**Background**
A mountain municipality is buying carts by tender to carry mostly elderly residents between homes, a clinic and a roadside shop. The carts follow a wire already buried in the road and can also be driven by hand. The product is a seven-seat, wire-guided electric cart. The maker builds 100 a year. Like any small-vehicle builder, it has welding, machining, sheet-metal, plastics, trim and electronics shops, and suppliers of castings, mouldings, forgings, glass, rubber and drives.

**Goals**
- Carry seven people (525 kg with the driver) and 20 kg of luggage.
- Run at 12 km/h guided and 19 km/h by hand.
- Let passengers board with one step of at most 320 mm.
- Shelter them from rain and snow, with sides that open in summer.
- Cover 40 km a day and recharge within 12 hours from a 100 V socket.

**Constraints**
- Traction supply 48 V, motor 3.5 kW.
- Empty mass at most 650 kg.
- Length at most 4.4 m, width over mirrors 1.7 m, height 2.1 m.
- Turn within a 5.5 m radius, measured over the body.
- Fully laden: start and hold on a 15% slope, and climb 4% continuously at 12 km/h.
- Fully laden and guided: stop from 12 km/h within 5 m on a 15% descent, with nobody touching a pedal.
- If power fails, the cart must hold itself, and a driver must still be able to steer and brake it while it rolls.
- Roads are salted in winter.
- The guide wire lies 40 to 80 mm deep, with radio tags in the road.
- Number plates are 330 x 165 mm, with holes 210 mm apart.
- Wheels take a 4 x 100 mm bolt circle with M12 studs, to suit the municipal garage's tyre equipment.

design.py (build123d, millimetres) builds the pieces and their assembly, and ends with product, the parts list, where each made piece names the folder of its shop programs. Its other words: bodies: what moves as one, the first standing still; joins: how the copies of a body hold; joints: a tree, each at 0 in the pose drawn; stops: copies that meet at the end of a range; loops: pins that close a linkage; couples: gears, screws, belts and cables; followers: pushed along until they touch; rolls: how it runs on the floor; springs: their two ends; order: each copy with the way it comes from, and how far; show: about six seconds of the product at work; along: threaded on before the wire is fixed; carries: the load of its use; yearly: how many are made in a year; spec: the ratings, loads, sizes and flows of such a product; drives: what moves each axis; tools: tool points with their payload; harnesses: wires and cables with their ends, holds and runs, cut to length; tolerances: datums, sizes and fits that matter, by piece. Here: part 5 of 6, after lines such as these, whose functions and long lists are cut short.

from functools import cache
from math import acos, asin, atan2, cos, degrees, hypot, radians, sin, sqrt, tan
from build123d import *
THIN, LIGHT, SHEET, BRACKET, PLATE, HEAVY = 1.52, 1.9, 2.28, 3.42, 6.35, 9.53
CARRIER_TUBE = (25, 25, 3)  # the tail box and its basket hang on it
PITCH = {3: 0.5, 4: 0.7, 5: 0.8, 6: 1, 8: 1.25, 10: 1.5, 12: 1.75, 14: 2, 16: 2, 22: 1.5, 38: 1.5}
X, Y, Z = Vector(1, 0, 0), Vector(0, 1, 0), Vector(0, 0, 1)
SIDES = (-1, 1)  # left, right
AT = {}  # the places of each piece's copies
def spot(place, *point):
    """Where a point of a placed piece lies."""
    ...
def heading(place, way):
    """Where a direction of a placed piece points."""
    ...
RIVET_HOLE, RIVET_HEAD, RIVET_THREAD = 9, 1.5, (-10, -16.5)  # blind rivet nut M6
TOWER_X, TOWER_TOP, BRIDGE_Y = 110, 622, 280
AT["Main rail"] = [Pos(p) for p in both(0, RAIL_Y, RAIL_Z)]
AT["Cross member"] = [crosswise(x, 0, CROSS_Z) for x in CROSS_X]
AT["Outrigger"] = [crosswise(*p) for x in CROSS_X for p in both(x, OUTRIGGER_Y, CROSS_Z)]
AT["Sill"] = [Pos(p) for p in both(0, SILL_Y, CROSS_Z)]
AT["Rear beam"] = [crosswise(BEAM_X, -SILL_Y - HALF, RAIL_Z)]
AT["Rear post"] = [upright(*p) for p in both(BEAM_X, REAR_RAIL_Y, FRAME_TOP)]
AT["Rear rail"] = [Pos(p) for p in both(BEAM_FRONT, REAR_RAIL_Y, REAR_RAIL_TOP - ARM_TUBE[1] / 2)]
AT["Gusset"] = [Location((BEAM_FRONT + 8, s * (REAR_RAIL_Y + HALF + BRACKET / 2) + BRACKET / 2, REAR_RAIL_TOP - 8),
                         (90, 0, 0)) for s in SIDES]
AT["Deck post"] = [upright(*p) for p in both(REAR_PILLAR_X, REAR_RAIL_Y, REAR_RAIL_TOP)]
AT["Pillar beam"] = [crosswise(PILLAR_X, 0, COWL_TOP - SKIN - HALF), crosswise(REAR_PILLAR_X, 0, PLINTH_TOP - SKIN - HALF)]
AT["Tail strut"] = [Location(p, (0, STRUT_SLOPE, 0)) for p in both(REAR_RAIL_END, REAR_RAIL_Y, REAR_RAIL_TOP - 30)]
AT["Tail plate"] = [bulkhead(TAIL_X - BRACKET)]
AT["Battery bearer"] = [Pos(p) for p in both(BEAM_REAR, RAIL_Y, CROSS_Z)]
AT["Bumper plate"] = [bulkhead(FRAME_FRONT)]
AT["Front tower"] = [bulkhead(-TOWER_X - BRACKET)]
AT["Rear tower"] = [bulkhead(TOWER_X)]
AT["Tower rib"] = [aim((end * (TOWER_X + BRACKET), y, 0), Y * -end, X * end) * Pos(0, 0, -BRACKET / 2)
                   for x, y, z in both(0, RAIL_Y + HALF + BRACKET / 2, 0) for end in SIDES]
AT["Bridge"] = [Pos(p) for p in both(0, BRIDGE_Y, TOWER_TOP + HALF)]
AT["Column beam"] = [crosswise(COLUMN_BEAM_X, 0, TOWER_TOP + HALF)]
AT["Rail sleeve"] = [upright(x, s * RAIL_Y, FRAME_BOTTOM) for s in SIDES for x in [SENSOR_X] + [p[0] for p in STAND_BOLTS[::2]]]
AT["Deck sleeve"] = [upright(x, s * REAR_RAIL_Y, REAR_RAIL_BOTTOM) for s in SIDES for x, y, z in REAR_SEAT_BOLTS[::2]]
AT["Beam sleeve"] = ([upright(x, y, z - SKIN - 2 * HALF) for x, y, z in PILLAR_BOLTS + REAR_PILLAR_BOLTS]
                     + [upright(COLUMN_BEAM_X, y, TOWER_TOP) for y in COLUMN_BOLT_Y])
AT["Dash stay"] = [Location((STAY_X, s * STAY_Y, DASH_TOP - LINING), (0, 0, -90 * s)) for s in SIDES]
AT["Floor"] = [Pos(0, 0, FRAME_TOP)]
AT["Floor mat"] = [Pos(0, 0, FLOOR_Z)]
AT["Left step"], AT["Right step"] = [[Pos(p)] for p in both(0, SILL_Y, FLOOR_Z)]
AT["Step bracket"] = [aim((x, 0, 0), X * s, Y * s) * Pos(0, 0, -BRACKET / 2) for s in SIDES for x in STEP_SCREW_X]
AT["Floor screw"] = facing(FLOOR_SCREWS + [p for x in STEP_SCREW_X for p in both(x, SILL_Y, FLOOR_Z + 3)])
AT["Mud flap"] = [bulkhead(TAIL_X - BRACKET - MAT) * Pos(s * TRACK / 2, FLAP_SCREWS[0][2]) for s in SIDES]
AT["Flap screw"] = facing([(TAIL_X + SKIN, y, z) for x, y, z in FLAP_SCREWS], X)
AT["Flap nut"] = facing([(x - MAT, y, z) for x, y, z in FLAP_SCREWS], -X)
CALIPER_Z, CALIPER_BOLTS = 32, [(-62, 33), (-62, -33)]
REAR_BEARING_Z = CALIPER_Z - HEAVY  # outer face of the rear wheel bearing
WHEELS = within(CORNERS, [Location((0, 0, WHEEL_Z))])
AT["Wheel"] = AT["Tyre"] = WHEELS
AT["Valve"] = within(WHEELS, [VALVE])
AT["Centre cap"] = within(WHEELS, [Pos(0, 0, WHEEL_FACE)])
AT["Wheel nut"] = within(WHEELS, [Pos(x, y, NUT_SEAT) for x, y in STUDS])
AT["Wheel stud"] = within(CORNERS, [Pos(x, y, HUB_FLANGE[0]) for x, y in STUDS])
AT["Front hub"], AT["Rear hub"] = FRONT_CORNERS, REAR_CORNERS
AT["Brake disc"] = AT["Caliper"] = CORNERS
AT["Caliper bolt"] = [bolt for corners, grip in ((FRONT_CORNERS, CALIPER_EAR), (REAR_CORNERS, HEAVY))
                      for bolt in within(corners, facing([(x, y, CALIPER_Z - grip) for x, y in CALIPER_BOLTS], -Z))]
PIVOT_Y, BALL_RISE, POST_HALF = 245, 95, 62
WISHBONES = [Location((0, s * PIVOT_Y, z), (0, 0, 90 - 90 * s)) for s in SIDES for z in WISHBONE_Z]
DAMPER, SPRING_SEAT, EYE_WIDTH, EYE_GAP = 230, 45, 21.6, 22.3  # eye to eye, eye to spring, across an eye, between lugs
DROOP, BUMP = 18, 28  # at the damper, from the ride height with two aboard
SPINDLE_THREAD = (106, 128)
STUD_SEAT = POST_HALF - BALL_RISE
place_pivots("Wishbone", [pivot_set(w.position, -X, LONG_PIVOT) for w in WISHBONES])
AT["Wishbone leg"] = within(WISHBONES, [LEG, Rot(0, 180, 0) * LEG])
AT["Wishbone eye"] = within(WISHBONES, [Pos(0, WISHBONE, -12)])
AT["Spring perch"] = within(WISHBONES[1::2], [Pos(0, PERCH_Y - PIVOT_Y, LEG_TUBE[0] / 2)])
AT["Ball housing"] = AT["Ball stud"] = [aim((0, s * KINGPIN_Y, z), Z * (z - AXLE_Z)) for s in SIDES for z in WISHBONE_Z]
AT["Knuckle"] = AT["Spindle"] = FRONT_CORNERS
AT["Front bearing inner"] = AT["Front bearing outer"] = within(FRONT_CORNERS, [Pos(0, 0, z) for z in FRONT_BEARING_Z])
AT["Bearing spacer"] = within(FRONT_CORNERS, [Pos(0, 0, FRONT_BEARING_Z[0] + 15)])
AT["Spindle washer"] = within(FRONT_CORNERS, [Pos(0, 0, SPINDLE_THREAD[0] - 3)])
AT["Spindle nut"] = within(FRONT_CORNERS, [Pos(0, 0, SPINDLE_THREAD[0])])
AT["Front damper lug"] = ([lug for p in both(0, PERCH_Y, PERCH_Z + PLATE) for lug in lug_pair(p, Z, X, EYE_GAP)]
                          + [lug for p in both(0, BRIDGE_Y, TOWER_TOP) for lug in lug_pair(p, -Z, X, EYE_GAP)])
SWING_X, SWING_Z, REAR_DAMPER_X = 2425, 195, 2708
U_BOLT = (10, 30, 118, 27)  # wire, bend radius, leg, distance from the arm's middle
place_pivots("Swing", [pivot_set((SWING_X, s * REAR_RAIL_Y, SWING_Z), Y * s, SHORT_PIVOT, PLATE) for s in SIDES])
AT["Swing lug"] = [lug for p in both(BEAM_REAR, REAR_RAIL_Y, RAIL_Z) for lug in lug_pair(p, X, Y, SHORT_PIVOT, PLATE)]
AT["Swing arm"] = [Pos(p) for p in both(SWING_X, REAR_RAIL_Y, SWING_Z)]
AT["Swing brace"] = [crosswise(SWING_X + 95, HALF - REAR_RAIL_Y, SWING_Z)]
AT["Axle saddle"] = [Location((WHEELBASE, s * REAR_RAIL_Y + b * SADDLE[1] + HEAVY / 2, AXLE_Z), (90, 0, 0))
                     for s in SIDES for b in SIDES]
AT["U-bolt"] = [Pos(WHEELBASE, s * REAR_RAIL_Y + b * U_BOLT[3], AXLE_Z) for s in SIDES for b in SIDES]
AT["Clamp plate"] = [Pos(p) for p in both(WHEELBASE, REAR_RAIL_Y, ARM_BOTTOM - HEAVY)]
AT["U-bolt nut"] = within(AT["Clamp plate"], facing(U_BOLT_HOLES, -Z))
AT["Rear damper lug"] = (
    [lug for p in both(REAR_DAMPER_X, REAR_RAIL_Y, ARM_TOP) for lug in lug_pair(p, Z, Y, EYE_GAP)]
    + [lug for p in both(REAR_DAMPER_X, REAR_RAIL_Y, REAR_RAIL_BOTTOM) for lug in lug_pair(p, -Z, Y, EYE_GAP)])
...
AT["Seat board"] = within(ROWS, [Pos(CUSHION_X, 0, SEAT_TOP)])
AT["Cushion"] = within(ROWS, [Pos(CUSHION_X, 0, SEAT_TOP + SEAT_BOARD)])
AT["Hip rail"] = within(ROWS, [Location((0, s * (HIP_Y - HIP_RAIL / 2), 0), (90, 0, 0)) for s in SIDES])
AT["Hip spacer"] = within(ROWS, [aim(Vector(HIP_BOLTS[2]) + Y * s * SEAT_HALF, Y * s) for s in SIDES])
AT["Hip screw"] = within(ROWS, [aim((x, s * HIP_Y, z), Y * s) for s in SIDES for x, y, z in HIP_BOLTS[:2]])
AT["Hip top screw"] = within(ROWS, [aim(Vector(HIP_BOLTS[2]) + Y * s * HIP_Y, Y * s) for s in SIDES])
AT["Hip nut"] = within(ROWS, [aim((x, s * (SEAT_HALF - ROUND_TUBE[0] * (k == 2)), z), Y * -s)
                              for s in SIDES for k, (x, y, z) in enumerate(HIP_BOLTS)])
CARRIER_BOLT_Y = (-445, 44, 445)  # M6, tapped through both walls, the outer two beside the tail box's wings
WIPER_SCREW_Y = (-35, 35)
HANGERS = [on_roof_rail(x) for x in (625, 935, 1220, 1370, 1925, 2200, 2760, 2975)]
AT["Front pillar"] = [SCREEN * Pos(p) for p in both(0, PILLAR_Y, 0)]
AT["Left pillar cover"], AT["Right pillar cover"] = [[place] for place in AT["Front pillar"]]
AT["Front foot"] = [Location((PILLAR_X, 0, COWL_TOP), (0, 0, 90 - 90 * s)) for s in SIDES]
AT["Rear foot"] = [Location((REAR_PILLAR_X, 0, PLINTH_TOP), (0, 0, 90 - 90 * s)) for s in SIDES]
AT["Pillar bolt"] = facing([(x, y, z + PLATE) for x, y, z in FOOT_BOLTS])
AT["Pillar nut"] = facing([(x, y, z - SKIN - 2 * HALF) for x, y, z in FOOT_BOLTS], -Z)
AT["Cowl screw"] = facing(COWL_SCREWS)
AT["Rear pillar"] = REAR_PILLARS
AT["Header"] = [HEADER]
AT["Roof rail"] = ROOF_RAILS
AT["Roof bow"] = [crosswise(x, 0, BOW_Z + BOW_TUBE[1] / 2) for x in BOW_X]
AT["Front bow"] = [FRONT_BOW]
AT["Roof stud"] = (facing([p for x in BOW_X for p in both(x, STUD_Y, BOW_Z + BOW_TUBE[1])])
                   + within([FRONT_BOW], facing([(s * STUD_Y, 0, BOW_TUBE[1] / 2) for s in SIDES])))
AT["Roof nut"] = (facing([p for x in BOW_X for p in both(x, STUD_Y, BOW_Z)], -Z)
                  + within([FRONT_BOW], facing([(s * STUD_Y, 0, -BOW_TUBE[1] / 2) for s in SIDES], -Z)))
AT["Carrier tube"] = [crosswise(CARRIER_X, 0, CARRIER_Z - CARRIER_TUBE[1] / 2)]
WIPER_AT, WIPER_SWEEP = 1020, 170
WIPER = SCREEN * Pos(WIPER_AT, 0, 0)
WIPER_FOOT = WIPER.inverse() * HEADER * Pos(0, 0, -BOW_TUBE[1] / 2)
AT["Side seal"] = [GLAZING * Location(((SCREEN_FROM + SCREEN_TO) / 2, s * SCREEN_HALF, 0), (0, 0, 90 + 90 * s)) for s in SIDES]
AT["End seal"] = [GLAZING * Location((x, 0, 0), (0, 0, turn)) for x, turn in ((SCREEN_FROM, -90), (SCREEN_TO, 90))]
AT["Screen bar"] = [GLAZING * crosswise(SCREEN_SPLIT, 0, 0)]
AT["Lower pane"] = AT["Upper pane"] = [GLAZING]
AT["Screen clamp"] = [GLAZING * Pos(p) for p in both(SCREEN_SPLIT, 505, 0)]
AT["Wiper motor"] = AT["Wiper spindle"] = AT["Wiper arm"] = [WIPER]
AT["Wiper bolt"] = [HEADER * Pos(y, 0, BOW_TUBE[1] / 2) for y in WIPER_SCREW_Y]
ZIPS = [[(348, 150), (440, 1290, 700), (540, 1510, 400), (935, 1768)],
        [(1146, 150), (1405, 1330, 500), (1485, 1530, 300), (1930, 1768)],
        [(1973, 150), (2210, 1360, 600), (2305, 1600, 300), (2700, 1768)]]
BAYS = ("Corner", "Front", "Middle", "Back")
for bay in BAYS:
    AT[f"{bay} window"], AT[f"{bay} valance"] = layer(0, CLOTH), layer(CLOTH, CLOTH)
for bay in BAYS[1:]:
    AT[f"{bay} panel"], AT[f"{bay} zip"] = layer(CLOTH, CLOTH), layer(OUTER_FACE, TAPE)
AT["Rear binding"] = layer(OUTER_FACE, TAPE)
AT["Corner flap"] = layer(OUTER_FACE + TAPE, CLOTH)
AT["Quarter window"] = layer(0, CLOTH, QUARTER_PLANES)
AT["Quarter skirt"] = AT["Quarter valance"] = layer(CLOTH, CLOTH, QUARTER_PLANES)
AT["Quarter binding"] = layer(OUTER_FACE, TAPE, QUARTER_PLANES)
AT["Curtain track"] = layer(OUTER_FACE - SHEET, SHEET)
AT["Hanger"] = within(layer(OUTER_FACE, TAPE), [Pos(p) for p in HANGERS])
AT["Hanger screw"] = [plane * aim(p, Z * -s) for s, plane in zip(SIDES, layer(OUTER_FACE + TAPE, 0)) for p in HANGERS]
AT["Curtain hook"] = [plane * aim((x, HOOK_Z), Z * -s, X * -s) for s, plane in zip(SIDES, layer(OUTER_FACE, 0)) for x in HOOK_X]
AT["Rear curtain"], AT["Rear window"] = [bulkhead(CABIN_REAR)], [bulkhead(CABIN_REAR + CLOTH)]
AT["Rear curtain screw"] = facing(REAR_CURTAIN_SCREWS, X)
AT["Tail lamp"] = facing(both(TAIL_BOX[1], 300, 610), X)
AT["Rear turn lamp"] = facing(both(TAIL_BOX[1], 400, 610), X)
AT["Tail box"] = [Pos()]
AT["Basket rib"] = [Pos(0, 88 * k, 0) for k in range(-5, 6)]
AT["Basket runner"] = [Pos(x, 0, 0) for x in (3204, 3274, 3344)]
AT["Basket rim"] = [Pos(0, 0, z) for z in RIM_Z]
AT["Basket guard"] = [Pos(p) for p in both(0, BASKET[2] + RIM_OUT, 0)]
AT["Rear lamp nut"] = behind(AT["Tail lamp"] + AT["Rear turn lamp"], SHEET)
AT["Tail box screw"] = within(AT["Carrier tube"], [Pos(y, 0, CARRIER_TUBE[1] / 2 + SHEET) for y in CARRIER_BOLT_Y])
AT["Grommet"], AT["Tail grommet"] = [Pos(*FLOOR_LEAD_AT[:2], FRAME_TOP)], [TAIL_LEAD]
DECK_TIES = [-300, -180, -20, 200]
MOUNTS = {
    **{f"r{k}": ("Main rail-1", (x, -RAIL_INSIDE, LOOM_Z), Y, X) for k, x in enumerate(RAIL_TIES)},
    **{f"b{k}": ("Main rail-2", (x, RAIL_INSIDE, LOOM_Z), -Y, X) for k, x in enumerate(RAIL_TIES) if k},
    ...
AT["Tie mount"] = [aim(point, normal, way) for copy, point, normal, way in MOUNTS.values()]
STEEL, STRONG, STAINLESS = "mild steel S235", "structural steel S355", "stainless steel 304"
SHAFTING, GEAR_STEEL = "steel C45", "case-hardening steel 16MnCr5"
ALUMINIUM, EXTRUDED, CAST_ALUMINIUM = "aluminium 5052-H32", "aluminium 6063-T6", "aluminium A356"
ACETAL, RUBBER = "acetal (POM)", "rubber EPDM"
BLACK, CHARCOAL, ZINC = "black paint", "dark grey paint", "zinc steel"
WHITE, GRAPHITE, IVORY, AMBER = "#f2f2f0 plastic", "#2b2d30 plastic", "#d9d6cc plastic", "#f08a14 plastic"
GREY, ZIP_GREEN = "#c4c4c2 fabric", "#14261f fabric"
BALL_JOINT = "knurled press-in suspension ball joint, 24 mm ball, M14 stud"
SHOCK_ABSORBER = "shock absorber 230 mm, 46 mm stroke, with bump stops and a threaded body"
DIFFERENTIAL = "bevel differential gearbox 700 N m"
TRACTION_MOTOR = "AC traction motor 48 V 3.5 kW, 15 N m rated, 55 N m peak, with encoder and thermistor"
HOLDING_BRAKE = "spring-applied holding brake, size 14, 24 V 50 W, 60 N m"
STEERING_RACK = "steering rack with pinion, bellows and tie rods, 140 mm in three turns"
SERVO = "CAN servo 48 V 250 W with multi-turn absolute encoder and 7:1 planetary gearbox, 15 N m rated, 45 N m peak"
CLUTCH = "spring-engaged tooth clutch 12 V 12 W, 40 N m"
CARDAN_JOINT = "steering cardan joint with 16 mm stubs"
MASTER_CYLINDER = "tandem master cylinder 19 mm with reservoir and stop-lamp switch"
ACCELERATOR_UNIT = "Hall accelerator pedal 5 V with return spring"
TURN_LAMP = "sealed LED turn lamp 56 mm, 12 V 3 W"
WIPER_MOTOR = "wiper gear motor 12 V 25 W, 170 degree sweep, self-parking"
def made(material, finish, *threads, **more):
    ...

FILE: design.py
def bought(name, finish, material, grams, *threads):
    return {"bought": name, "grams": grams, **made(material, finish, *threads)}


def thread(outside, d, point, way, length):
    return {"male": outside, "d": d, "pitch": PITCH[d], "from": Vector(point), "to": Vector(point) + way * length}


def male(d, z0, z1):
    return thread(True, d, (0, 0, z0), Z, z1 - z0)


def female(d, point, way, length):
    return thread(False, d, point, way, length)


def tapped(d, points, z0, z1):
    return [female(d, Vector(p) + Z * z0, Z, z1 - z0) for p in points]


def studs(unit):
    return [thread(True, 8, (*p, UNITS[unit][3] + TERMINAL), Z, 12) for p in TERMINALS[unit].values()]


STEM = male(22, 0, -14)
PANEL_NUT = bought("panel nut M22 x 1.5", "black plastic", "PA6", 3, female(22, (0, 0, 0), Z, 5))

PIECES = {
    "Main rail": made(STRONG, BLACK),
    "Cross member": made(STEEL, BLACK),
    "Outrigger": made(STEEL, BLACK),
    "Sill": made(STEEL, BLACK),
    "Rear beam": made(STRONG, BLACK),
    "Rear post": made(STRONG, BLACK),
    "Rear rail": made(STRONG, BLACK),
    "Gusset": made(STEEL, BLACK),
    "Deck post": made(STEEL, BLACK),
    "Pillar beam": made(STEEL, BLACK),
    "Tail strut": made(STEEL, BLACK),
    "Tail plate": made(STEEL, BLACK),
    "Battery bearer": made(STEEL, BLACK),
    "Battery tray": made(STEEL, BLACK),
    "Power tray": made(STEEL, BLACK),
    "Bumper plate": made(STEEL, BLACK),
    "Front tower": made(STRONG, BLACK),
    "Rear tower": made(STRONG, BLACK),
    "Tower rib": made(STRONG, BLACK),
    "Bridge": made(STEEL, BLACK),
    "Column beam": made(STEEL, BLACK),
    "Dash stay": made(STEEL, BLACK),
    "Front damper lug": made(STEEL, BLACK),
    "Rear damper lug": made(STEEL, BLACK),
    "Swing lug": made(STRONG, BLACK),
    "Pedal lug": made(STEEL, BLACK),
    "Brake servo lug": made(STEEL, BLACK),
    "Rail sleeve": made(STEEL, BLACK),
    "Deck sleeve": made(STEEL, BLACK),
    "Beam sleeve": made(STEEL, BLACK),
    "Step bracket": made(STEEL, BLACK),
    "Floor": made(ALUMINIUM, "aluminium"),
    "Floor mat": made(RUBBER, "black rubber"),
    "Left step": made(EXTRUDED, CHARCOAL),
    "Right step": made(EXTRUDED, CHARCOAL),
    "Floor screw": {"bought": "TAPPING 4.8x16"},
    "Mud flap": made(RUBBER, "black rubber"),
    "Flap screw": {"bought": "ISO7045 M5x20"},
    "Flap nut": {"bought": "ISO7040 M5"},
    "Wheel": made(CAST_ALUMINIUM, "#c9ccd0 paint"),
    "Tyre": bought("tubeless tyre 155/70 R12, load index 73", "black rubber", "rubber", 5200),
    "Valve": bought("snap-in tyre valve TR413", "black rubber", "rubber", 10),
    "Centre cap": made(ACETAL, "grey plastic"),
    "Wheel nut": bought("flanged cap wheel nut M12, 26 mm flat seat", ZINC, "steel", 35, female(12, (0, 0, 0), Z, 16)),
    "Wheel stud": bought("knurled wheel stud M12 x 46", ZINC, "steel", 50, male(12, 13, 46)),
    "Front hub": made(SHAFTING, ZINC),
    "Rear hub": made(SHAFTING, ZINC),
    "Brake disc": made("cast iron", "steel"),
    "Caliper": bought("floating hydraulic brake caliper with pads, 40 mm piston", CHARCOAL, "aluminium", 1400,
        *tapped(8, CALIPER_BOLTS, CALIPER_Z, CALIPER_Z + 18)),
    "Caliper bolt": {"bought": "ISO4017 M8x25"},
    "Knuckle": made("cast steel", BLACK, *[female(14, (0, s * POST_HALF, 0), Y * -s, 26) for s in SIDES]),
    "Spindle": made("alloy steel 42CrMo4", "steel", male(16, *SPINDLE_THREAD)),
    "Front bearing inner": {"bought": "BEARING 6205"},
    "Front bearing outer": {"bought": "BEARING 6205"},
    "Bearing spacer": made(STEEL, "steel"),
    "Spindle washer": {"bought": "ISO7089 M16"},
    "Spindle nut": {"bought": "ISO7040 M16"},
    "Wishbone leg": made(STRONG, BLACK),
    "Wishbone eye": made(STRONG, BLACK),
    "Wishbone sleeve": made(STRONG, BLACK),
    "Wishbone spacer": made(STAINLESS, "steel"),
    "Wishbone bush": made(ACETAL, "black plastic", folder="pivot_bush"),
    "Wishbone bolt": {"bought": "ISO4017 M12x250"},
    "Wishbone nut": {"bought": "ISO7040 M12"},
    "Spring perch": made(STEEL, BLACK),
    "Ball housing": bought(BALL_JOINT, "steel", "steel", 170),
    "Ball stud": bought(BALL_JOINT, "blackened steel", "steel", 110, male(14, STUD_SEAT, STUD_SEAT - 20)),
    "Damper body": bought(SHOCK_ABSORBER, BLACK, "steel", 750, male(38, 32, 80)),
    "Spring collar": bought("coil-over collar M38 x 1.5", "aluminium", "aluminium", 50, female(38, (0, 0, -4), Z, 12)),
    "Damper rod": bought(SHOCK_ABSORBER, "chrome", "steel", 350),
    "Front spring": made("spring steel", CHARCOAL),
    "Rear spring": made("spring steel", CHARCOAL),
    "Damper bolt": {"bought": "ISO4017 M10x45"},
    "Damper nut": {"bought": "ISO7040 M10"},
    "Swing arm": made(STRONG, BLACK),
    "Swing brace": made(STEEL, BLACK),
    "Swing sleeve": made(STRONG, BLACK, folder="short_sleeve"),
    "Swing spacer": made(STAINLESS, "steel", folder="short_spacer"),
    "Swing bush": made(ACETAL, "black plastic", folder="pivot_bush"),
    "Swing bolt": {"bought": "ISO4017 M12x90"},
    "Swing nut": {"bought": "ISO7040 M12"},
    "Axle saddle": made(STEEL, BLACK),
    "U-bolt": made(STRONG, ZINC, *[thread(True, 10, (s * U_BOLT[1], 0, -U_BOLT[2]), Z, 30) for s in SIDES]),
    "Clamp plate": made(STRONG, ZINC),
    "U-bolt nut": {"bought": "ISO7040 M10"},
    "Left case": made(CAST_ALUMINIUM, "aluminium", *tapped(10, AXLE_BOLTS, CASE_PAD, CASE_DEPTH),
        *tapped(12, PLUGS, PLUG_SEAT, CASE_DEPTH)),
    "Right case": made(CAST_ALUMINIUM, "aluminium", *tapped(10, AXLE_BOLTS, CASE_PAD, CASE_DEPTH),
        *tapped(8, CASE_BOLTS, 0, CASE_FLANGE)),
    "Case screw": {"bought": "ISO4762 M8x25"},
    "Case dowel": {"bought": "ISO2338 6x20"},
    "Plug seal": bought("flat sealing ring DIN 7603 12 x 16 x 1.5, copper, for M12", "copper", "copper", 1),
    "Breather": bought("sintered breather plug M12 x 14", "brass", "brass", 24, male(12, 0, -14)),
    "Oil plug": bought("magnetic oil plug M12 x 14", ZINC, "steel", 28, male(12, 0, -14)),
    "Differential carrier": bought(DIFFERENTIAL, "blackened steel", "steel", 2400),
    "Side gear": bought(DIFFERENTIAL, "steel", "steel", 350),

    "Final gear": made(GEAR_STEEL, "steel", *tapped(8, RING_BOLTS, 0, GEAR_WIDTH)),
    "Final gear bolt": {"bought": "ISO4017 M8x30"},
    "First gear": made(GEAR_STEEL, "steel"),
    "Pinion": made(GEAR_STEEL, "steel"),
    "Countershaft": made("alloy steel 42CrMo4", "steel"),
    "Counter key": bought("square-ended parallel key DIN6885 B 6 x 6 x 28, steel C45", "steel", "steel", 8),
    "Gear spacer": made(STEEL, "steel"),
    "Carrier bearing inner": bought("ball bearing 6007, 35 x 62 x 14", "steel", "steel", 50),
    "Carrier bearing outer": bought("ball bearing 6007, 35 x 62 x 14", "steel", "steel", 105),
    "Counter bearing inner": {"bought": "BEARING 6204"},
    "Counter bearing outer": {"bought": "BEARING 6204"},
    "Motor stator": bought(TRACTION_MOTOR, "aluminium", "aluminium", 14000, *tapped(8, MOTOR_BOLTS, 0, 18),
        *tapped(8, BRAKE_BOLTS, MOTOR_LENGTH, MOTOR_LENGTH - 18), *[thread(True, 8, stud, MOTOR_UP, 12) for stud in PHASE_STUDS]),
    "Motor rotor": bought(TRACTION_MOTOR, "steel", "steel", 7500, female(8, (0, 0, ROTOR_END), Z, 20)),
    "Motor screw": {"bought": "ISO4762 M8x35"},
    "Pinion washer": bought("large washer ISO7093 M8", ZINC, "steel", 6),
    "Pinion bolt": {"bought": "ISO4017 M8x20"},
    "Holding brake": bought(HOLDING_BRAKE, "blackened steel", "steel", 6400),
    "Holding brake rotor": bought(HOLDING_BRAKE, "steel", "steel", 700),
    "Holding brake screw": {"bought": "ISO4762 M8x70"},
    "Axle flange": made(STRONG, BLACK),
    "Axle flange bolt": {"bought": "ISO4017 M10x30"},
    "Oil seal": bought("radial shaft seal 25 x 40 x 7 NBR", "black rubber", "rubber NBR", 12),
    "Axle tube": made(STRONG, BLACK),
    "Axle end": made(STRONG, BLACK, *tapped(8, AXLE_END[1], REAR_BEARING_Z, REAR_BEARING_Z - AXLE_END[2])),
    "Half shaft": made("alloy steel 42CrMo4", "steel", female(10, (0, 0, SHAFT[1]), -Z, 25)),
    "Rear bearing inner": bought("ball bearing 6208-2RS, 40 x 80 x 18", "steel", "steel", 120),
    "Rear bearing outer": bought("ball bearing 6208-2RS, 40 x 80 x 18", "steel", "steel", 250),
    "Caliper plate": made(STRONG, ZINC),
    "Retainer screw": {"bought": "ISO4762 M8x20"},
    "Hub key": bought("parallel key DIN6885 A 12 x 8 x 50", "steel", "steel", 36),
    "Hub washer": made(STEEL, ZINC),
    "Hub bolt": {"bought": "ISO4017 M10x25"},
    "Rack housing": bought(STEERING_RACK, "aluminium", "aluminium", 1300,
        *[female(10, (TOWER_X - RACK_X, y, 0), -X, 18) for y in RACK_FOOT_Y],
        *[female(6, spot(PINION_TOWER, *p, TOWER_FACE), -PINION_WAY, 14) for p in TOWER_SCREWS]),
    "Rack bar": bought(STEERING_RACK, "steel", "steel", 1600),
    "Steering pinion": bought(STEERING_RACK, "steel", "steel", 300),
    "Rack bellows": bought(STEERING_RACK, "black rubber", "rubber", 30),
    "Tie rod": bought(STEERING_RACK, "blackened steel", "steel", 300),
    "Tie rod stud": bought(STEERING_RACK, "steel", "steel", 90, female(12, (0, 0, -TIE_STUD), Z, TIE_THREAD)),
    "Rack bolt": {"bought": "ISO4017 M10x20"},
    "Tie rod bolt": {"bought": "ISO4017 M12x35"},
    "Servo plate": made(STEEL, ZINC),
    "Servo plate screw": {"bought": "ISO4762 M6x16"},
    "Steering servo": bought(SERVO, BLACK, "aluminium", 2500, *tapped(5, SERVO_SCREWS, 0, -12)),
    "Steering servo shaft": bought(SERVO, "steel", "steel", 150, female(5, (0, 0, SERVO_END), -Z, 12)),
    "Steering servo screw": {"bought": "ISO4762 M5x16"},
    "Servo gear": made(GEAR_STEEL, "steel"),
    "Steering gear": made(GEAR_STEEL, "steel"),
    "Gear cover": made("ASA", "black plastic"),
    "Gear cover screw": {"bought": "TAPPING 4.8x16"},
    "Clutch coil": bought(CLUTCH, "blackened steel", "steel", 450, female(6, (*CLUTCH_SCREW, TOWER_FACE + PLATE), Z, 14)),
    "Clutch rotor": bought(CLUTCH, "steel", "steel", 600),
    "Yoke": bought(CARDAN_JOINT, ZINC, "steel", 110),
    "Cardan cross": bought(CARDAN_JOINT, "steel", "steel", 50),
    "Lower shaft": made(STRONG, ZINC),
    "Column shaft": made(STRONG, ZINC),
    "Shaft pin": bought("slotted spring pin ISO 8752 6 x 20, heavy duty", "blackened steel", "spring steel", 3),
    "Steering wheel pin": bought("slotted spring pin ISO 8752 6 x 40, heavy duty", "blackened steel", "spring steel", 5),
    "Column jacket": made(STEEL, BLACK),
    "Column bearing inner": {"bought": "BEARING 6804"},
    "Column bearing outer": {"bought": "BEARING 6804"},
    "Column post": made(STEEL, BLACK),
    "Column foot": made(STRONG, BLACK),
    "Column bolt": {"bought": "ISO4017 M8x60"},
    "Column nut": {"bought": "ISO7040 M8"},
    "Steering wheel": bought("steering wheel 350 mm, skinned over a steel core", "black plastic", "steel", 1500),
    "Brake pedal": made(STEEL, BLACK),
    "Pedal plate": made(STEEL, BLACK),
    "Pedal rubber": made(RUBBER, "black rubber"),
    "Pedal sleeve": made(STRONG, BLACK, folder="short_sleeve"),
    "Pedal spacer": made(STAINLESS, "steel", folder="short_spacer"),
    "Pedal bush": made(ACETAL, "black plastic", folder="pivot_bush"),
    "Pedal bolt": {"bought": "ISO4017 M12x80"},
    "Pedal nut": {"bought": "ISO7040 M12"},
    "Master cylinder": bought(MASTER_CYLINDER, "aluminium", "aluminium", 650,
        *tapped(6, [(0, y - PEDAL_Y) for x, y, z in CYLINDER_SCREWS], 0, -12)),
    "Pushrod": bought(MASTER_CYLINDER, ZINC, "steel", 90, male(8, CLEVIS_BASE[0] - 4, CLEVIS_BASE[1])),
    "Clevis": bought("flanged clevis M8", ZINC, "steel", 40, *tapped(8, [(0, 0)], *CLEVIS_BASE)),
    "Return spring": made(STAINLESS, "steel"),
    "Cylinder bolt": {"bought": "ISO4762 M6x16"},
    "Clevis pin": bought("slotted spring pin ISO 8752 8 x 16, heavy duty", "blackened steel", "spring steel", 4),
    "Brake servo": bought(SERVO, BLACK, "aluminium", 2500, *tapped(5, SERVO_SCREWS, 0, -12)),
    "Brake servo shaft": bought(SERVO, "steel", "steel", 150, female(5, (0, 0, SERVO_END), -Z, 12)),
    "Brake servo screw": {"bought": "ISO4762 M5x12"},
    "Brake lever": made(STRONG, ZINC),
    "Lever pin": bought("slotted spring pin ISO 8752 12 x 80, heavy duty", "blackened steel", "spring steel", 44),
    "Servo washer": bought("large or penny washer M5, 20 x 1.2, zinc steel", ZINC, "steel", 3),
    "Servo bolt": {"bought": "ISO4017 M5x10"},
    "Accelerator base": bought(ACCELERATOR_UNIT, "black plastic", "PA6-GF30", 220,
        *[female(6, (BULKHEAD_X - ACCELERATOR.X, y - ACCELERATOR.Y, 0), X, 14) for x, y, z in ACCELERATOR_SCREWS]),
    "Accelerator pedal": bought(ACCELERATOR_UNIT, BLACK, "steel", 300),
    "Accelerator bolt": {"bought": "ISO4017 M6x16"},
    "Battery": bought("LiFePO4 battery 51.2 V 105 Ah with BMS protection, thermistor and CAN", CHARCOAL, "steel", 46000,
        *studs("Battery")),
    "Battery bolt": {"bought": "ISO4017 M8x20"},
    "Battery nut": {"bought": "ISO7040 M8"},
    "Inverter": bought("AC motor controller 48 V 250 A with CAN, precharge, contactor and brake outputs", "aluminium",
        "aluminium", 2600, *studs("Inverter")),
    "Contactor": bought("sealed main contactor 200 A, 24 V coil, with two fused 10 A taps", "black plastic", "PBT-GF30", 450,
        *studs("Contactor")),
    "Disconnect": bought("service disconnect with 200 A main fuse and fused 10 A taps", "orange plastic", "PBT-GF30", 500,
        *studs("Disconnect")),
    "Converter": bought("DC converter 48 V to 13.8 V 300 W with fused outputs", "aluminium", "aluminium", 800),
    "Charger": bought("sealed on-board charger 100 to 240 V in, 58.4 V 10 A out, with drive interlock", "aluminium", "aluminium",
        3800),
    "Auxiliary battery": bought("sealed lead battery 12 V 12 Ah in a fused holder", "black plastic", "ABS", 3800),
    "Tag antenna": bought("potted RFID tag reader 12 V 5 W with antenna and CAN", "grey plastic", "ABS", 1200),
    "Charging inlet": bought("charging inlet 250 V 16 A with cap", "black plastic", "PA6", 70, STEM),
    "Inlet nut": PANEL_NUT,
    "Power unit screw": {"bought": "TAPPING 4.8x16"},
    "Charger screw": {"bought": "TAPPING 4.8x16"},
    "Antenna screw": {"bought": "ISO7045 M5x16"},
    "Antenna nut": {"bought": "ISO7040 M5"},
    "Terminal nut": {"bought": "ISO4032 M8"},
    "Phase nut": {"bought": "ISO4032 M8"},
    "Earth stud": {"bought": "ISO4017 M6x20"},
    "Earth nut": {"bought": "ISO4032 M6"},
    "Earth lock nut": {"bought": "ISO7040 M6"},
    "Sensor bar": made("PVC", "dark grey plastic"),
    "Sensor bar bolt": {"bought": "ISO4017 M8x100"},
    "Sensor bar nut": {"bought": "ISO7040 M8"},
    "Guide coil": bought("potted guide-wire pickup coil 100 mH", "black plastic", "PBT-GF30", 180),
    "Coil screw": {"bought": "TAPPING 4.8x16"},
    "Controller box": made("aluminium 6061-T6", "aluminium", *tapped(3, BOARD_HOLES, BOX[4], 0),
        *tapped(3, LID_HOLES, BOX[2], BOX[2] - 9), *tapped(5, BOX_EARS, 0, BOX[4])),
    "Controller board": made("FR4", "green"),
    "Controller lid": made(ALUMINIUM, "aluminium"),
    "Board screw": {"bought": "ISO7045 M3x8"},
    "Lid screw": {"bought": "ISO7045 M3x8"},
    "Controller screw": {"bought": "ISO4762 M5x12"},
    "Horn": bought("disc horn 12 V 18 W", BLACK, "steel", 160, male(8, 0, -16)),
    "Horn nut": {"bought": "ISO7040 M8"},
    "Stop button": bought("latching mushroom switch M22, 40 mm head, 1 NC, 12 V 3 A", "red plastic", "PA6", 50, STEM),
    "Key switch": bought("key switch 22 mm, 12 V 5 A", "chrome", "zinc", 70, STEM),
    "Mode panel": bought("CAN display 12 V 2 W with eight buttons", "dark grey plastic", "ABS", 220, STEM),
    "Dash nut": PANEL_NUT,
    "Headlamp": bought("sealed LED headlamp 80 mm, 12 V 12 W", "chrome", "PC", 280, STEM),
    "Front turn lamp": bought(TURN_LAMP, AMBER, "PC", 70, STEM),
    "Rear turn lamp": bought(TURN_LAMP, AMBER, "PC", 70, STEM),
    "Tail lamp": bought("sealed LED tail and stop lamp 80 mm, 12 V 3 W", "red plastic", "PC", 110, STEM),
    "Side indicator": bought("LED side indicator 12 V 2 W on a stalk", "#e2590f plastic", "PC", 70, STEM),
    "Front lamp nut": PANEL_NUT,
    "Rear lamp nut": PANEL_NUT,
    "Camera": bought("stereo obstacle camera 12 V 6 W with CAN", "black plastic", "aluminium", 450, STEM),
    "Camera nut": PANEL_NUT,
    "Cowl": made("ASA", WHITE),
    "Cowl screw": {"bought": "TAPPING 4.8x16"},
    "Left bezel": made("ASA", WHITE),
    "Right bezel": made("ASA", WHITE),
    "Front bumper": made("HDPE", GRAPHITE),
    "Rear bumper": made("HDPE", GRAPHITE),
    "Rivet nut": bought("blind rivet nut M6, flat head, sheet 3-5.5, steel", ZINC, "steel", 5,
        *tapped(6, [(0, 0)], *RIVET_THREAD)),
    "Front bumper screw": {"bought": "ISO7045 M6x25"},
    "Rear bumper screw": {"bought": "ISO7045 M6x25"},
    "Plate holder": made(ALUMINIUM, BLACK),
    "Holder screw": {"bought": "ISO7045 M6x25"},
    "Number plate": made(ALUMINIUM, "white paint"),
    "Front plate screw": {"bought": "TAPPING 4.8x16"},
    "Rear plate screw": {"bought": "ISO7045 M6x25"},
    "Front liner": made("ABS", "black plastic"),
    "Liner screw": {"bought": "TAPPING 4.8x16"},
    "Dash": made("ASA", GRAPHITE),
    "Dash screw": {"bought": "TAPPING 4.8x16"},
    "Mirror": bought("wing mirror 137 x 175 on a stalk", "black plastic", "PA6", 420, STEM),
    "Rear body": made("ASA", WHITE),
    "Front roof": made("ASA", WHITE),
    "Rear roof": made("ASA", WHITE),
    "Camera pod": made("ASA", WHITE),
    "Front pedestal": made("ABS", GRAPHITE),
    "Middle pedestal": made("ABS", GRAPHITE),
    "Seat stand": made(STEEL, BLACK),
    "Seat rail": made(STEEL, BLACK),
    "Seat sleeve": made(STEEL, BLACK),
    "Stand brace": made(STEEL, BLACK),
    "Seat end": made(STEEL, BLACK),
    "Seat peg": made(STEEL, BLACK),
    "Seat hoop": made(STRONG, "#b4b7ba paint"),
    "Rear hoop": made(STRONG, "#b4b7ba paint"),
    "Back post": made(STRONG, "#b4b7ba paint"),
    "Back strap": made(STEEL, "#b4b7ba paint"),
    "Seat bolt": {"bought": "ISO4017 M8x110"},
    "Seat nut": {"bought": "ISO7040 M8"},
    "Hand grip": made("foam", "black foam"),
    "Back board": made("plywood", BLACK),
    "Bench back board": made("plywood", BLACK),
    "Backrest": made("foam", IVORY),
    "Bench backrest": made("foam", IVORY),
    "Backrest screw": {"bought": "TAPPING 4.8x12"},
    "Seat board": made("plywood", BLACK),
    "Cushion": made("foam", IVORY),
    "Hip rail": made("HDPE", GRAPHITE),
    "Hip spacer": made(STEEL, ZINC),
    "Hip screw": {"bought": "ISO7045 M6x40"},
    "Hip top screw": {"bought": "ISO7045 M6x65"},
    "Hip nut": {"bought": "ISO7040 M6"},
    "Front pillar": made(STEEL, "white paint"),
    "Rear pillar": made(STEEL, "white paint"),
    "Front foot": made(STRONG, "white paint"),
    "Rear foot": made(STRONG, "white paint"),
    "Left pillar cover": made("ASA", WHITE),
    "Right pillar cover": made("ASA", WHITE),
    "Pillar bolt": {"bought": "ISO4017 M8x65"},
    "Pillar nut": {"bought": "ISO7040 M8"},
    "Header": made(STEEL, "white paint"),
    "Roof rail": made(STEEL, "white paint"),
    "Roof bow": made(STEEL, "white paint"),
    "Front bow": made(STEEL, "white paint"),
    "Carrier tube": made(STEEL, "white paint",
        *[female(6, (y, 0, CARRIER_TUBE[1] / 2), -Z, CARRIER_TUBE[1]) for y in CARRIER_BOLT_Y]),
    "Roof stud": bought("bonding stud M8 with spacer and 50 mm plate", ZINC, "steel", 110, male(8, -15, -38)),
    "Roof nut": {"bought": "ISO7040 M8"},
    "Side seal": made(RUBBER, "black rubber"),
    "End seal": made(RUBBER, "black rubber"),
    "Screen bar": made("PVC", "black plastic"),
    "Lower pane": bought("laminated glass 1092 x 549 x 4", "clear", "glass", 6000),
    "Upper pane": bought("laminated glass 1092 x 496 x 4", "clear", "glass", 5400),
    "Screen clamp": made("ASA", "black plastic"),
    "Wiper motor": bought(WIPER_MOTOR, "black plastic", "zinc", 900,
        *[female(6, spot(WIPER_FOOT, y, 0), heading(WIPER_FOOT, -Z), 14) for y in WIPER_SCREW_Y]),
    "Wiper spindle": bought(WIPER_MOTOR, "steel", "steel", 70),
    "Wiper arm": bought("wiper arm with 290 mm blade, splined hub", BLACK, "steel", 160),
    "Wiper bolt": {"bought": "ISO4017 M6x35"},
    "Curtain track": made(ALUMINIUM, BLACK),
    "Front panel": made("fabric", GREY),
    "Middle panel": made("fabric", GREY),
    "Back panel": made("fabric", GREY),
    "Corner window": made("PVC", "clear"),
    "Front window": made("PVC", "clear"),
    "Middle window": made("PVC", "clear"),
    "Back window": made("PVC", "clear"),
    "Corner valance": made("fabric", GREY),
    "Front valance": made("fabric", GREY),
    "Middle valance": made("fabric", GREY),
    "Back valance": made("fabric", GREY),
    "Front zip": bought("coil zip no. 10, 1,780 long", ZIP_GREEN, "fabric", 110),
    "Middle zip": bought("coil zip no. 10, 1,800 long", ZIP_GREEN, "fabric", 110),
    "Back zip": bought("coil zip no. 10, 1,770 long", ZIP_GREEN, "fabric", 110),
    "Rear binding": made("fabric", "black fabric"),
    "Corner flap": made("fabric", GREY),
    "Quarter window": made("PVC", "clear"),
    "Quarter skirt": made("fabric", GREY),
    "Quarter valance": made("fabric", GREY),
    "Quarter binding": made("fabric", "black fabric"),
    "Hanger": made("fabric", "black fabric"),
    "Hanger screw": {"bought": "TAPPING 4.8x16"},
    "Curtain hook": bought("shock-cord loop on a sew-on patch", "black fabric", "fabric", 15),
    "Rear curtain": made("fabric", GREY),
    "Rear window": made("PVC", "clear"),
    "Rear curtain screw": {"bought": "TAPPING 4.8x16"},
    "Tail box": made(STEEL, BLACK),
    "Basket rib": made(STEEL, BLACK),
    "Basket runner": made(STEEL, BLACK),
    "Basket rim": made(STEEL, BLACK),
    "Basket guard": made(STEEL, BLACK),
    "Tail box screw": {"bought": "ISO4017 M6x30"},
    "Grommet": bought("grommet for a 30 mm hole in 5 mm", "black rubber", "rubber", 6),
    "Tail grommet": bought("grommet for a 30 mm hole in 4 mm", "black rubber", "rubber", 5),
    "Tie mount": bought("bond-on tie base 20 x 20", "black plastic", "PA6", 1),
}
for piece_name, entry in PIECES.items():
    if "bought" not in entry:
        entry.setdefault("folder", piece_name.lower().replace(" ", "_").replace("-", "_"))


# ---------------------------------------------------------------- what moves as one
def every(*names):
    return [f"{name}-{k + 1}" for name in names for k in range(len(AT[name]))]


def place_of(copy):
    name, number = copy.rsplit("-", 1)
    return AT[name][int(number) - 1]


def share(index, of, *names):
    """One of so many equal shares of each piece's copies: a side, a corner or a row."""
    return [copy for name in names for k, copy in enumerate(every(name)) if k * of // len(AT[name]) == index]


def mounts_on(*pieces):
    return [copy for copy, mount in zip(every("Tie mount"), MOUNTS.values()) if mount[0].rsplit("-", 1)[0] in pieces]


HANDS = ("left", "right")
CORNER_NAMES = [f"{hand} {end}" for end in ("front", "rear") for hand in HANDS]
DAMPER_ARMS = ["left upper wishbone", "right upper wishbone", "rear axle", "rear axle"]
ROAD_SPRINGS = every("Front spring", "Rear spring")
WHEEL_PIECES = ("Wheel", "Tyre", "Valve", "Centre cap", "Wheel nut", "Wheel stud", "Brake disc")
WISHBONE_PIECES = ("Wishbone sleeve", "Wishbone bush", "Wishbone leg", "Wishbone eye", "Ball housing")

BODIES = {
    "frame": every("Main rail"),
    "rear axle": every(
        "Swing arm", "Swing brace", "Swing sleeve", "Swing bush", "Axle saddle", "U-bolt", "Clamp plate", "U-bolt nut",
        "Left case", "Right case", "Case screw", "Case dowel", "Plug seal", "Breather", "Oil plug",
        "Carrier bearing outer", "Counter bearing outer",
        "Motor stator", "Motor screw", "Phase nut", "Holding brake", "Holding brake screw", "Axle flange", "Axle flange bolt",
        "Oil seal", "Axle tube", "Axle end", "Rear bearing outer", "Caliper plate", "Retainer screw",
    ) + share(1, 2, "Caliper", "Caliper bolt") + share(0, 2, "Rear damper lug") + mounts_on("Swing arm", "Swing brace"),
    "differential": every("Differential carrier", "Final gear", "Final gear bolt", "Carrier bearing inner"),
    "countershaft": every("Countershaft", "Counter key", "First gear", "Gear spacer", "Counter bearing inner") + ["Pinion-1"],
    "rotor": every("Motor rotor", "Pinion washer", "Pinion bolt", "Holding brake rotor") + ["Pinion-2"],
    "steering pinion": every("Steering pinion", "Steering gear", "Clutch rotor", "Lower shaft") + ["Yoke-2"]
    + every("Shaft pin")[1:],
    "cardan cross": every("Cardan cross"),
    "steering wheel": every("Steering wheel", "Column shaft", "Steering wheel pin", "Column bearing inner")
    + ["Yoke-1", "Shaft pin-1"],
    "rack": every("Rack bar"),
    "servo gear": every("Servo gear", "Steering servo shaft") + share(0, 2, "Servo washer", "Servo bolt"),
    "brake pedal": every("Brake pedal", "Pedal plate", "Pedal rubber", "Pedal sleeve", "Pedal bush"),
    "brake lever": every("Brake lever", "Lever pin", "Brake servo shaft") + share(1, 2, "Servo washer", "Servo bolt"),
    "pushrod": every("Pushrod", "Clevis", "Clevis pin"),
    "accelerator": every("Accelerator pedal"),
    "wiper": every("Wiper arm", "Wiper spindle"),
}
for i, hand in enumerate(HANDS):
    BODIES |= {
        f"{hand} lower wishbone": share(2 * i, 4, *WISHBONE_PIECES),
        f"{hand} upper wishbone": share(2 * i + 1, 4, *WISHBONE_PIECES) + share(i, 2, "Spring perch")
        + share(i, 4, "Front damper lug"),
        f"{hand} knuckle": share(i, 2, "Knuckle", "Spindle", "Ball stud", "Front bearing inner", "Bearing spacer",
                                 "Spindle washer", "Spindle nut", "Tie rod stud", "Tie rod bolt")
        + share(i, 4, "Caliper", "Caliper bolt"),
        f"{hand} tie rod": share(i, 2, "Tie rod"),
        f"{hand} front wheel": share(i, 4, *WHEEL_PIECES) + share(i, 2, "Front hub", "Front bearing outer"),
        f"{hand} rear wheel": share(2 + i, 4, *WHEEL_PIECES) + share(
            i, 2, "Rear hub", "Half shaft", "Side gear", "Hub key", "Rear bearing inner", "Hub washer", "Hub bolt"),
    }
for i, corner in enumerate(CORNER_NAMES):
    BODIES[DAMPER_ARMS[i]] += share(2 * i, 8, "Damper bolt", "Damper nut")
    BODIES |= {f"{corner} damper": share(i, 4, "Damper body", "Spring collar") + [ROAD_SPRINGS[i]],
               f"{corner} damper rod": share(i, 4, "Damper rod")}


# ---------------------------------------------------------------- joints
def joint(kind, on, moves, at, axis, travel=None, name=None, **more):
    return {"name": name or moves, "type": kind, "on": on, "moves": moves, "at": at, "axis": axis,
            **({"range": travel} if travel else {}), **more}


def loop(first, second, at, axis, **more):
    return {"between": [first, second], "at": at, "axis": axis, **more}


JOINTS = [
    joint("hinge", "frame", "rear axle", (SWING_X, 0, SWING_Z), -Y,
          swing_range(AT["Swing arm"][0].position, *DAMPER_EYES[2][:2]), "rear suspension"),
    joint("hinge", "rear axle", "differential", GEARBOX.position, -Y, name="traction"),
    joint("hinge", "rear axle", "countershaft", COUNTER.position, -Y),
    joint("hinge", "rear axle", "rotor", MOTOR.position, -Y),
    joint("hinge", "frame", "steering pinion", PINION_FOOT, PINION_WAY, [-STEERING_LOCK, STEERING_LOCK], "steering"),
    joint("hinge", "steering pinion", "cardan cross", CARDAN, heading(YOKES[1], X)),
    joint("hinge", "frame", "steering wheel", CARDAN, COLUMN_WAY),
    joint("hinge", "frame", "servo gear", STEERING_SERVO.position, PINION_WAY),
    joint("slide", "frame", "rack", RACK.position, Y, [-RACK_TRAVEL, RACK_TRAVEL]),
    joint("hinge", "frame", "brake lever", BRAKE_SERVO.position, Y, [0, PEDAL_TRAVEL], "braking"),
    joint("hinge", "frame", "brake pedal", PEDAL.position, Y, [0, PEDAL_TRAVEL]),
    joint("slide", "frame", "pushrod", MASTER.position, -X, [0, PISTON_STROKE]),
    joint("hinge", "frame", "accelerator", ACCELERATOR, Y, [0, ACCELERATOR_TRAVEL],
          holds_by=every("Accelerator base", "Accelerator pedal")),
    joint("hinge", "frame", "wiper", WIPER.position, heading(WIPER, -Z), [0, WIPER_SWEEP]),
]
LOOPS = [loop("cardan cross", "steering wheel", CARDAN + CROSS_ARM * 17.5, CROSS_ARM)]
STOPS = [{"joint": name, "at": end, "between": every(*pair)} for name, ends, pair in (
    ("rack", (-RACK_TRAVEL, RACK_TRAVEL), ("Rack bar", "Rack housing")),
    ("pushrod", (0, PISTON_STROKE), ("Pushrod", "Master cylinder")),
    ("accelerator", (0, ACCELERATOR_TRAVEL), ("Accelerator pedal", "Accelerator base"))) for end in ends]
COUPLES = [
    {"follows": "countershaft", "drive": "traction", "ratio": -FINAL_TEETH / PINION_TEETH, "between": ["Pinion-1", "Final gear-1"]},
    {"follows": "rotor", "drive": "countershaft", "ratio": -FIRST_TEETH / PINION_TEETH, "between": ["Pinion-2", "First gear-1"]},
    {"follows": "servo gear", "drive": "steering", "ratio": -STEER_TEETH / SERVO_TEETH,
     "between": every("Servo gear", "Steering gear")},
    {"follows": "rack", "drive": "steering", "ratio": RACK_TRAVEL / STEERING_LOCK,
     "between": every("Rack bar", "Steering pinion"), "unit": True},
    # the pedal's slot moves the clevis pin evenly, to within the pin's play
    {"follows": "pushrod", "drive": "brake pedal", "ratio": PISTON_STROKE / PEDAL_TRAVEL, "between": every("Clevis pin", "Brake pedal")},
]
# The return spring holds the pedal against the lever's pin.
FOLLOWERS = [{"joint": "brake pedal", "between": every("Brake pedal", "Lever pin"), "toward": -1}]
SPRINGS = [{"copy": "Return spring-1", "from": ["frame", MASTER.position], "to": ["pushrod", spot(MASTER, 0, 0, RETURN_SPRING[2])]}]
for i, (s, hand) in enumerate(zip(SIDES, HANDS)):
    lower, upper, knuckle, tie_rod = [f"{hand} {link}" for link in ("lower wishbone", "upper wishbone", "knuckle", "tie rod")]
    pivots, balls = [[place.position for place in places[2 * i:2 * i + 2]] for places in (WISHBONES, AT["Ball stud"])]
    inner_end, outer_end = TIE_ROD_ENDS[i]
    JOINTS += [
        joint("hinge", "frame", upper, pivots[1], X * s, swing_range(pivots[1], *DAMPER_EYES[i][:2]), f"{hand} suspension"),
        joint("hinge", "frame", lower, pivots[0], X * s),
        joint("ball", lower, knuckle, balls[0], Z, {"tilt": [-14, 14], "lean": [-14, 14], "turn": [-50, 50]}),
        joint("ball", "rack", tie_rod, inner_end, (outer_end - inner_end).normalized(), [-18, 18]),
        joint("hinge", knuckle, f"{hand} front wheel", WHEELS[i].position, -Y),
        joint("hinge", "rear axle", f"{hand} rear wheel", WHEELS[2 + i].position, -Y),
    ]
    LOOPS += [loop(knuckle, upper, balls[1], Z, type="ball"), loop(tie_rod, knuckle, outer_end, Z, type="ball")]
    # in a bend the differential lets one wheel gain what the other loses
    COUPLES += [{"follows": f"{hand} rear wheel", "drive": "traction", "ratio": 1, "unit": True,
                 "between": [f"Side gear-{i + 1}", "Differential carrier-1"]}]
    SPRINGS += [{"copy": f"Rack bellows-{i + 1}", "from": ["frame", (RACK_X, s * BELLOWS[0], RACK_Z)],
                 "to": ["rack", (RACK_X, s * BELLOWS[1], RACK_Z)]}]
for i, corner in enumerate(CORNER_NAMES):
    low_eye, high_eye, bolt_axis = DAMPER_EYES[i]
    damper, damper_rod = f"{corner} damper", f"{corner} damper rod"
    JOINTS += [joint("hinge", DAMPER_ARMS[i], damper, low_eye, bolt_axis),
               joint("slide", damper, damper_rod, high_eye, heading(DAMPERS[i], Z), [-BUMP, DROOP])]
    LOOPS += [loop(damper_rod, "frame", high_eye, bolt_axis)]
    STOPS += [{"joint": damper_rod, "at": end, "between": share(i, 4, "Damper rod", "Damper body")} for end in (-BUMP, DROOP)]
    SPRINGS += [{"copy": ROAD_SPRINGS[i], "from": [damper, spot(DAMPERS[i], 0, 0, SPRING_SEAT)],
                 "to": [damper_rod, spot(DAMPERS[i], 0, 0, DAMPER - SPRING_SEAT)]}]


# ---------------------------------------------------------------- joins
def copies(what):
    """The copies meant by a piece's name, a copy's name or a list of copies."""
    return what if isinstance(what, list) else every(what) if what in AT else [what]


def matched(how, what, *others):
    """Joins each copy to its own share of each of the others."""
    joins = []
    for other in others:
        few, many = sorted((copies(what), copies(other)), key=len)
        joins += [[copy, few[k * len(few) // len(many)], how] for k, copy in enumerate(many)]
    return joins


def crossed(how, what, *others):
    """Joins each copy to every copy of the others."""
    return [[b, a, how] for a in copies(what) for other in others for b in copies(other)]


# The transaxle's joint face and pads take flange sealant, and machine screws without a lock nut take threadlocker
JOINS = [
    *crossed("weld", "Main rail", "Cross member", "Rear beam", "Bumper plate", "Front tower", "Rear tower"),
    *crossed("weld", "Rear beam", "Sill", "Rear post", "Battery bearer", "Swing lug"),
    *matched("weld", "Rear rail", "Rear post", "Gusset", "Deck post", "Tail strut", "Power tray", share(1, 2, "Rear damper lug")),
    *matched("weld", "Gusset", "Rear post"), *matched("weld", "Deck post", "Pillar beam-2"),
    *matched("weld", "Tail strut", "Tail plate"), *matched("weld", "Battery bearer", "Battery tray"),
    *matched("weld", "Bridge", "Front tower", "Rear tower", "Column beam", "Pillar beam-1", "Dash stay",
             share(1, 2, "Front damper lug")),
    *crossed("weld", every("Rear tower", "Column beam"), "Pedal lug", "Brake servo lug"),
    *matched("weld", "Main rail", "Tower rib", "Rail sleeve"), *matched("weld", "Sill", "Step bracket"),
    *crossed("weld", "Front tower", every("Tower rib")[::2]), *crossed("weld", "Rear tower", every("Tower rib")[1::2]),
    *matched("weld", "Rear rail", "Deck sleeve"), *matched("weld", every("Seat rail")[4:], "Seat sleeve"),
    *matched("weld", "Pillar beam", every("Beam sleeve")[:8]),
    *matched("weld", ["Bridge-1", "Column beam-1"], every("Beam sleeve")[8:]),
    *matched("weld", "Stand brace", "Seat stand", every("Seat rail")[:4:2]),
    *matched("weld", "Wishbone leg", "Wishbone sleeve", "Wishbone eye"),
    *matched("weld", "Spring perch", share(0, 2, "Front damper lug"), share(1, 4, "Wishbone leg") + share(3, 4, "Wishbone leg")),
    *matched("weld", "Swing arm", "Swing sleeve", "Swing brace", share(0, 2, "Rear damper lug")),
    *matched("weld", "Axle tube", "Axle flange", "Axle end", "Axle saddle"),
    *matched("weld", "Column post", "Column foot", "Column jacket"),
    *matched("weld", "Brake pedal", "Pedal sleeve", "Pedal plate"),
    *matched("weld", "Seat hoop", every("Seat end")[:4], every("Back strap")[:2]),
    *matched("weld", "Rear hoop", every("Seat end")[4:], "Back strap-3"),
    *matched("weld", "Back post", "Back strap", every("Seat rail")[1::2]),
    *matched("weld", "Seat peg", every("Seat rail")[::2]),
    *matched("weld", "Front pillar", "Front foot", "Header"),
    *matched("weld", "Rear pillar", "Rear foot", "Roof rail", "Carrier tube", "Roof bow-1"),
    *crossed("weld", "Roof rail", "Header", "Roof bow", "Front bow"),
    *crossed("weld", "Basket rib", "Tail box", "Basket runner", "Basket rim"),
    *crossed("weld", "Basket rim", "Basket runner"), *crossed("weld", "Basket rim-2", "Basket guard"),

    *matched("press", "Wishbone bush", "Wishbone sleeve"), *matched("press", "Swing bush", "Swing sleeve"),
    *matched("press", "Pedal bush", "Pedal sleeve"), *matched("press", "Wishbone eye", "Ball housing"),
    *matched("press", "Knuckle", "Spindle"), *matched("press", "Wheel", "Centre cap"),
    *matched("press", "Wheel", "Tyre", "Valve"),  # the beads are levered over the rim and the valve snaps in
    *matched("press", "Wheel stud", every("Front hub", "Rear hub")), *matched("press", "Front hub", "Front bearing outer"),
    *matched("press", "Half shaft", "Rear bearing inner"), *matched("press", "Axle flange", "Oil seal"),
    *matched("press", every("Left case", "Right case"), "Carrier bearing outer", "Counter bearing outer"),
    *matched("press", "Right case", "Case dowel"), *matched("press", "Countershaft", "Counter bearing inner"),
    *matched("press", "Differential carrier", "Carrier bearing inner"),
    *matched("press", "Column jacket", "Column bearing outer"),
    *matched("press", "Column shaft", "Column bearing inner", "Shaft pin-1", "Steering wheel pin"),
    *matched("press", "Lower shaft", every("Shaft pin")[1:]),
    *matched("press", "Brake lever", "Lever pin"), *matched("press", "Clevis", "Clevis pin"),
    *matched("press", "Wiper arm", "Wiper spindle"),

    *matched("crimp", "Rivet nut", every("Front bumper", "Rear bumper")),
    *matched("glue", "Pedal plate", "Pedal rubber"), *crossed("glue", "Cowl", "Left bezel", "Right bezel"),
    *crossed("glue", "Dash", every("Dash nut")[3:]),
    *crossed("glue", "Front roof", "Camera pod", every("Roof stud")[6:]),
    *crossed("glue", "Front roof", "Rear roof"),  # the bonded seam keeps the rain out
    *crossed("glue", "Rear roof", every("Roof stud")[:8]), *matched("glue", "Seat board", "Cushion"),
    *matched("glue", "Back board", "Backrest"), *matched("glue", "Bench back board", "Bench backrest"),
    *matched("glue", "Seat hoop", "Hand grip"), *matched("glue", "Tie mount", [mount[0] for mount in MOUNTS.values()]),
    *matched("glue", "Front pillar", every("Left pillar cover", "Right pillar cover"), "Side seal"),
    *crossed("glue", every("Lower pane", "Upper pane"), "Side seal", "Screen bar"),
    *matched("glue", every("Lower pane", "Upper pane"), "End seal"), *crossed("glue", "Upper pane", "Screen clamp"),

    *matched("sew", "Corner window", "Corner valance"), *matched("sew", "Front zip", "Corner valance", "Quarter skirt"),
    *matched("sew", "Quarter window", "Quarter skirt", "Quarter valance"),
    *matched("sew", "Quarter valance", "Quarter binding", "Corner valance"), *matched("sew", "Quarter skirt", "Quarter binding"),
    *matched("sew", "Rear binding", "Corner flap"), *matched("sew", "Rear curtain", "Rear window"),
]
for i in range(2):
    JOINS += crossed("weld", every("Outrigger")[i::2], share(i, 2, "Main rail", "Sill"))
    JOINS += crossed("weld", share(i, 2, "Seat stand"), share(i, 3, "Seat rail"))
    JOINS += matched("sew", share(i, 2, "Curtain hook"), share(i, 2, *[f"{bay} panel" for bay in BAYS[1:]]))
    JOINS += matched("sew", share(i, 2, "Hanger"),
                     share(i, 2, *[f"{BAYS[sum(x > line[-1][0] - 50 for line in ZIPS)]} valance" for x, z in HANGERS]))
for i, (bay, rear_edge) in enumerate(zip(BAYS[1:], ("Middle zip", "Back zip", "Rear binding"))):
    JOINS += crossed("weld", share(i, 3, "Seat end"), share(i, 3, "Seat rail"))
    for band in ("panel", "valance"):
        JOINS += matched("sew", f"{bay} {band}", f"{bay} window", f"{bay} zip", rear_edge)


# ---------------------------------------------------------------- order of assembly
def put(what, *moves, **more):
    """A step; its moves lead from the copies' places outward."""
    way = {"path": list(moves)} if moves[1:] else {"from": moves[0].normalized(), "travel": moves[0].length} if moves else {}
    return [{"put": copies(what), **way, **more}]


def singly(move, *whats):
    """One step for each piece, all from the same side."""
    return [step for what in whats for step in put(what, move)]


def axial(travel, *whats, then=()):
    """Steps for copies that come along their own axes, such as screws and nuts, after any further moves."""
    steps = []
    for what in whats:
        ways = {}
        for copy in copies(what):
            ways.setdefault(tuple(round(c, 5) for c in heading(place_of(copy), Z)), []).append(copy)
        steps += [step for way, alike in ways.items() for step in put(alike, Vector(way) * travel, *then)]
    return steps


def group(name, steps, *moves):
    """A sub-assembly that is built aside and then put in."""
    return [{"group": name, "steps": steps}] + put([f"@{name}"], *moves)


def stick(away, *pieces):
    """Steps for the tie mounts on some pieces; those that face upward come from above."""
    on_top = [mount for mount in mounts_on(*pieces) if heading(place_of(mount), Z).Z > 0.9]
    return axial(8, [mount for mount in mounts_on(*pieces) if mount not in on_top], then=[away]) + axial(450, on_top)


def frame_steps():
    return (put("Main rail")
            + singly(Z * 100, "Rail sleeve", "Cross member", "Outrigger", "Sill", "Step bracket", "Rear beam", "Battery bearer",
                     "Rear post")
            + singly(Z * 400, "Battery tray", "Rear rail", "Deck sleeve", "Gusset", "Deck post", "Front tower", "Rear tower",
                     "Tower rib", "Pedal lug", "Brake servo lug", "Bridge", "Column beam", "Pillar beam", "Beam sleeve", "Dash stay",
                     "Bumper plate")
            + singly(X * 100, "Swing lug", "Tail strut", "Tail plate")
            + singly(Z * -80, "Power tray", share(1, 2, "Front damper lug", "Rear damper lug"))
            + stick(Z * -600, "Front tower", "Rear tower", "Rear rail", "Power tray", "Main rail", "Battery bearer")
            + axial(8, mounts_on("Pillar beam")[:len(DECK_TIES)], then=[X * 400]) + axial(300, mounts_on("Pillar beam")[len(DECK_TIES):])
            + stick(Z * 200, "Column beam", "Bridge"))


def rack_steps():
    rack = every("Rack housing", "Rack bar", "Steering pinion", "Rack bellows", "Tie rod", "Tie rod stud")
    steps = (put(rack) + axial(80, "Servo plate") + axial(-60, every("Steering servo", "Steering servo shaft"))
             + axial(60, "Steering servo screw", "Servo gear", "Servo washer-1", "Servo bolt-1")
             + axial(80, every("Servo plate screw")[:2], "Steering gear", "Gear cover", every("Clutch coil", "Clutch rotor"))
             + axial(25, "Servo plate screw-3", "Gear cover screw"))
    return group("rack", steps, X * -40, Z * 110, Y * -900) + axial(40, "Rack bolt")


def damper_steps(i, *moves):
    steps = put(share(i, 4, "Damper body", "Damper rod")) + axial(-220, ROAD_SPRINGS[i], share(i, 4, "Spring collar"))
    steps = group(f"{CORNER_NAMES[i]} damper", steps, *moves) + axial(55, share(i, 4, "Damper bolt"))
    for s, nut in zip(SIDES, share(i, 4, "Damper nut")):
        steps += axial(25, nut, then=[Z * 250 * s] * (i > 1))
    return steps


def wishbone_steps(k, out):
    own = lambda *names: share(k, 4, *names)
    return (put(own("Wishbone sleeve")) + singly(out * 60, *own("Wishbone leg")) + put(own("Wishbone eye"), Z * 40)
            + (singly(Z * 60, share(k // 2, 2, "Spring perch"), share(k // 2, 4, "Front damper lug")) if k % 2 else [])
            + axial(-40, own("Wishbone bush")) + axial(-240, own("Wishbone spacer")))


def brake_steps(i, out):
    return put(share(i, 4, "Brake disc"), out * 140) + put(share(i, 4, "Caliper"), X * -80) + axial(30, share(i, 4, "Caliper bolt"))


def front_corner_steps(i):
    own, out = lambda *names: share(i, 2, *names), Y * SIDES[i]
    bearing = lambda k: share(2 * i + k, 4, "Front bearing inner", "Front bearing outer")
    hub = (put(own("Front hub")) + singly(out * -110, share(i, 4, "Wheel stud"), bearing(0))
           + singly(out * 90, own("Bearing spacer"), bearing(1)))
    steps = put(own("Knuckle")) + put(own("Spindle"), out * -170)
    for k, away in ((2 * i, -Z), (2 * i + 1, Z)):
        steps += put(share(k, 4, "Ball stud", "Ball housing"), away * 40)
        steps += group(f"wishbone {k + 1}", wishbone_steps(k, out), away * 60)
    steps += group(f"{HANDS[i]} front hub", hub, out * 110) + axial(50, *own("Spindle washer", "Spindle nut")) + brake_steps(i, out)
    return (group(f"{HANDS[i]} corner", steps, out * 400) + axial(270, own("Wishbone bolt"))
            + axial(40, own("Wishbone nut"), own("Tie rod bolt")) + damper_steps(i, out * 40 + Z * 4, (out * 3 + Z) * 130))
